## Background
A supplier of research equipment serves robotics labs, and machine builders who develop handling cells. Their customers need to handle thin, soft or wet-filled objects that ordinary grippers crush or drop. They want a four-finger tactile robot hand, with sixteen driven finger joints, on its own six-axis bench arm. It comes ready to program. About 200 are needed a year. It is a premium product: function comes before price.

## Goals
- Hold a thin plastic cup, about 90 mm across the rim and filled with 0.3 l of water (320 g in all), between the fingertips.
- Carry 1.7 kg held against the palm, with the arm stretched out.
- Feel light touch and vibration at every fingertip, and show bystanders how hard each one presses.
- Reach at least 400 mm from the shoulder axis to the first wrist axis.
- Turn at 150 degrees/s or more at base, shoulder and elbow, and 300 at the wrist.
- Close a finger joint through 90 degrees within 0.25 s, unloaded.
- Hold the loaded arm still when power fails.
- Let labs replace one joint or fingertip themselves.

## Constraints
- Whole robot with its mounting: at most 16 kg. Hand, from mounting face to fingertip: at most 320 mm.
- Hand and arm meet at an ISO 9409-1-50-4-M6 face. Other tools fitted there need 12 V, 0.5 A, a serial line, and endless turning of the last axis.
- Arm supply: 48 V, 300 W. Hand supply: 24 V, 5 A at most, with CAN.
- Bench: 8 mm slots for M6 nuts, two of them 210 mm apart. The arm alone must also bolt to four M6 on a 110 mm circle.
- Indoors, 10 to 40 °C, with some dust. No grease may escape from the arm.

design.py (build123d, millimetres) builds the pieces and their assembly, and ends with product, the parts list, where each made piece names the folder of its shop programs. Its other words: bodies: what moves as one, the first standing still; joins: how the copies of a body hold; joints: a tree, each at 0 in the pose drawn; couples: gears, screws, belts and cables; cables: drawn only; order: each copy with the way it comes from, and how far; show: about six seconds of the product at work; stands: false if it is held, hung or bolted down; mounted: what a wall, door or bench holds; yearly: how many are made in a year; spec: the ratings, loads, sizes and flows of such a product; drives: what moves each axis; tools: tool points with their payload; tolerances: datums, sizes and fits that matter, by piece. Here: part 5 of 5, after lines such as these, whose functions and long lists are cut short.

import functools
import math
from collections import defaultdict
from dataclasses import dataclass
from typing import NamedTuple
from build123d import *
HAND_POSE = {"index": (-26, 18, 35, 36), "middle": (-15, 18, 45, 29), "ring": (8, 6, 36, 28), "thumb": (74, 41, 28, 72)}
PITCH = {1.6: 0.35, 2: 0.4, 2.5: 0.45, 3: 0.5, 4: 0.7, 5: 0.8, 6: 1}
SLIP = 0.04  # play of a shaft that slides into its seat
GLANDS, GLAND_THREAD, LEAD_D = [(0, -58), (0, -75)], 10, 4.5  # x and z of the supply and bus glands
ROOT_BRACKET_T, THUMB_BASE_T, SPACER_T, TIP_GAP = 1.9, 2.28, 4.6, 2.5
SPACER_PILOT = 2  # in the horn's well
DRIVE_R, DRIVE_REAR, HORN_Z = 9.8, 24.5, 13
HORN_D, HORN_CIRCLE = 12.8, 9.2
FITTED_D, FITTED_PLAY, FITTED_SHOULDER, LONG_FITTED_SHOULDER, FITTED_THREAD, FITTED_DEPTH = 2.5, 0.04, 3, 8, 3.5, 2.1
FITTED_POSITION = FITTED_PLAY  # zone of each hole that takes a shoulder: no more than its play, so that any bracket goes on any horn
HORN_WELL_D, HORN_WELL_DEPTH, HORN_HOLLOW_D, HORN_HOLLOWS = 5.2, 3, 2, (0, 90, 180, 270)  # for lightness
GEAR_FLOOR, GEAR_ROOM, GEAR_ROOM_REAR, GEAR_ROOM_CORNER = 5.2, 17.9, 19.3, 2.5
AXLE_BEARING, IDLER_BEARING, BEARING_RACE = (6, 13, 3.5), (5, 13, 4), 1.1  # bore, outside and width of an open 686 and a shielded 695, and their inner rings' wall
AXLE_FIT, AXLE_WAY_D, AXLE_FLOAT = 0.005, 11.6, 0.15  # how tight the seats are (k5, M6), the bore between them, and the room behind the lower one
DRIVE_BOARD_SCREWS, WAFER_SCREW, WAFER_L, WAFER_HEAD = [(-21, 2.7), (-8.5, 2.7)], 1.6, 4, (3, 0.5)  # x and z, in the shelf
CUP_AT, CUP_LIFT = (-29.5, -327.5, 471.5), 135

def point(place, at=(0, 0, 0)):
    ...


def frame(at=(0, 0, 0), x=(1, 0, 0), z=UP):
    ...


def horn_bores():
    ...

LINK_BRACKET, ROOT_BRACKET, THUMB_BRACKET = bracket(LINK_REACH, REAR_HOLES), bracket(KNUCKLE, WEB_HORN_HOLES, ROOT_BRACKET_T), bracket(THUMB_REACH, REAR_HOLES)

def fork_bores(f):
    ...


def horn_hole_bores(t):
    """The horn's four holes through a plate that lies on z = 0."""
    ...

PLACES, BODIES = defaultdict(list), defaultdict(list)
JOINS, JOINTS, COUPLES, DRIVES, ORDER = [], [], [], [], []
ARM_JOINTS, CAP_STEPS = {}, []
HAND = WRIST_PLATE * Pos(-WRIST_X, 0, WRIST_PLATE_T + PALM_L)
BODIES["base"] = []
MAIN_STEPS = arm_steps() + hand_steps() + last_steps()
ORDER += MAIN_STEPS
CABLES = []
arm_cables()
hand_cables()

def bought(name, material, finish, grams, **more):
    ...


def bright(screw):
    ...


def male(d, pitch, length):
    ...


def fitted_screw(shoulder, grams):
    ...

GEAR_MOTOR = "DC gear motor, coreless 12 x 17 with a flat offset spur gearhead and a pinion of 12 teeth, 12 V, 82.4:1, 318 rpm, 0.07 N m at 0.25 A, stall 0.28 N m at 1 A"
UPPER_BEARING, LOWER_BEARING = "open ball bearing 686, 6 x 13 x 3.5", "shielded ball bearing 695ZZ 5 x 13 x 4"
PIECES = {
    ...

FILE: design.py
    "Gear motor shaft": bought(GEAR_MOTOR, "steel", "steel", 0.5),
    "Axle bearing inner ring": bought(UPPER_BEARING, "steel", "steel", 0.6),
    "Axle bearing outer ring": bought(UPPER_BEARING, "steel", "steel", 1.3),
    "Idler bearing inner ring": bought(LOWER_BEARING, "steel", "steel", 0.7),
    "Idler bearing outer ring": bought(LOWER_BEARING, "steel", "steel", 1.7),
    "Thumb bush": bought("dry-running plain bush 13 x 15, cut to 2.4", "PTFE", "black plastic", 0.15),
    "Drive board screw": bought("wafer head screw M1.6 x 4", "steel", "blackened steel", 0.07, threads=[male(WAFER_SCREW, PITCH[WAFER_SCREW], WAFER_L)]),
    "Ring magnet": bought("ring magnet 10 x 7 x 4, N42, magnetised across", "steel", "nickel", 1.2),
    "Cable gland": bought("cable gland M10 x 1 for 4 to 6 mm", "PA6", "black plastic", 3, threads=[male(GLAND_THREAD, 1, 6)]),
    **{f"Small screw M2x{length}": bright(f"ISO7045 M2x{length}") for length in (5, 6, 8, 10)},
    "Fitted screw": fitted_screw(FITTED_SHOULDER, 0.3),
    "Long fitted screw": fitted_screw(LONG_FITTED_SHOULDER, 0.5),
    "Idler screw": bright("ISO7380 M3x8"),
    "Set screw": {"bought": "ISO4026 M2.5x3"},
    "Support screw": {"bought": "ISO4762 M1.6x8"},
    "Palm pad screw": {"bought": "ISO10642 M2.5x8"},
    "Back cover screw": {"bought": "ISO10642 M2.5x10"},
    "Heel screw": {"bought": "ISO10642 M4x12"},
    "Wrist screw": bright("ISO10642 M4x20"),
    "Grommet": bought("slit cable bush 5.5 x 2", "rubber", "black rubber", 0.2),
    "Cable strap": bought("hook-and-loop cable strap 14 wide", "fabric", "black rubber", 4),
    "Lead tie": bought("cable tie 2.5 x 100, black", "PA6", "black plastic", 0.2),
    "Power plug": bought("XT60 plug, 24 V", "PA6", "black plastic", 4),
    "Buffer battery": bought("buffer battery for 24 V 5 A, six lithium iron phosphate cells 19.2 V 1.5 Ah, with charger, diodes, cut-off at 15 V and switch", "ABS", "grey plastic", 400),
    "Bus plug": bought("D-sub 9 plug with hood, CAN", "ABS", "grey plastic", 18),
    "Cup": bought("clear drinking cup, 0.4 l", "PET", "clear", 16, prop=True),
    "Water": bought("water, 0.3 l", "water", "clear", 300, prop=True),
}


def fitted_holes(bores, *datums):
    """The holes of the fitted screws, drilled and reamed through hardened bushes of one jig. The first of them follow the datums named."""
    holes = [point(frame(bore.at, (0, 1, 0), bore.along), (FITTED_D / 2, 0, 1)) for bore in bores if bore.ream == FITTED_D]
    return {"general": "ISO 2768-mK", "datums": [*datums, *holes][:3], "features": [{"at": at, "size": "H7", "position": FITTED_POSITION} for at in holes]}


TOLERANCES = {
    **{name: fitted_holes(fork_bores(f), (0, 0, f.high)) for name, f in (("Root bracket", ROOT_BRACKET), ("Link bracket", LINK_BRACKET), ("Thumb bracket", THUMB_BRACKET))},
    "Thumb base": fitted_holes(horn_hole_bores(THUMB_BASE_T), (0, 0, 0)),
    "Horn spacer": fitted_holes(horn_hole_bores(SPACER_T), (HORN_CIRCLE / 2, 0, 0), ((HORN_WELL_D - SLIP) / 2, 0, -SPACER_PILOT / 2)),
    "Output wheel": fitted_holes(horn_bores(), (HORN_WELL_D / 2 + 0.5, 0, HORN_Z), ((AXLE_BEARING[0] + AXLE_FIT) / 2, 0, GEAR_FLOOR - 1)),
}


def arm_move(*angles):
    return dict(zip(ARM_JOINTS, angles))


def hand_move(**digits):
    """Joint values that bring the digits named to these angles from straight."""
    return {f"{digit} {k}": angle - posed for digit, angles in digits.items() for k, (angle, posed) in enumerate(zip(angles, HAND_POSE[digit]), 1)}


LOOSE_GRIP = {"index 2": -5, "middle 2": -5, "thumb 3": -6}
SHOW = [
    {"light": True, "seconds": 0.3},
    {"move": arm_move(-25, 28, 12, -40, -15, 0), "seconds": 1.2},
    {"move": arm_move(35, 8, -12, 4, 15, 16), "seconds": 1.4},
    {"move": arm_move(0, 0, 0, 0, 0, 0), "seconds": 0.9},
    {"move": {**LOOSE_GRIP, "cup": CUP_LIFT}, "seconds": 0.6},
    {"move": hand_move(index=(0, 0, 0, 0), middle=(0, 0, 0, 0), ring=(0, 0, 0, 0), thumb=(25, 10, 0, 0)), "seconds": 0.7},
    {"move": hand_move(index=(0, 52, 46, 30), middle=(0, 40, 40, 30), ring=(0, 30, 35, 30), thumb=(70, 30, 25, 45)), "seconds": 0.7},
    {"move": {**hand_move(**HAND_POSE), **LOOSE_GRIP}, "seconds": 0.6},
    {"move": {**hand_move(**HAND_POSE), "cup": 0}, "seconds": 0.6},
]

product = {
    "name": "Four-finger tactile robot hand on a six-axis arm",
    "yearly": 200,
    "pieces": PIECES,
    "bodies": dict(BODIES),
    "joins": JOINS,
    "joints": JOINTS,
    "couples": COUPLES,
    "drives": DRIVES,
    "tools": [{"on": "Palm frame-1", "at": point(HAND, (60, 0, 30)), "payload_kg": 1.7}],  # what the hand and its adapter leave of the arm's 3 kg, held against the palm; a pinch holds a cup
    "order": ORDER,
    "tolerances": TOLERANCES,
    "stands": False,
    "mounted": [f"Slot nut-{k + 1}" for k in range(len(PLACES["Slot nut"]))],
    "cables": CABLES,
    "show": SHOW,
    "spec": {"grams": 14800,
             "volts": 48, "watts": 300,
             "mates": [["Tool flange-1", "PCD 50"], ["Foot-1", "PCD 110"]]},
}
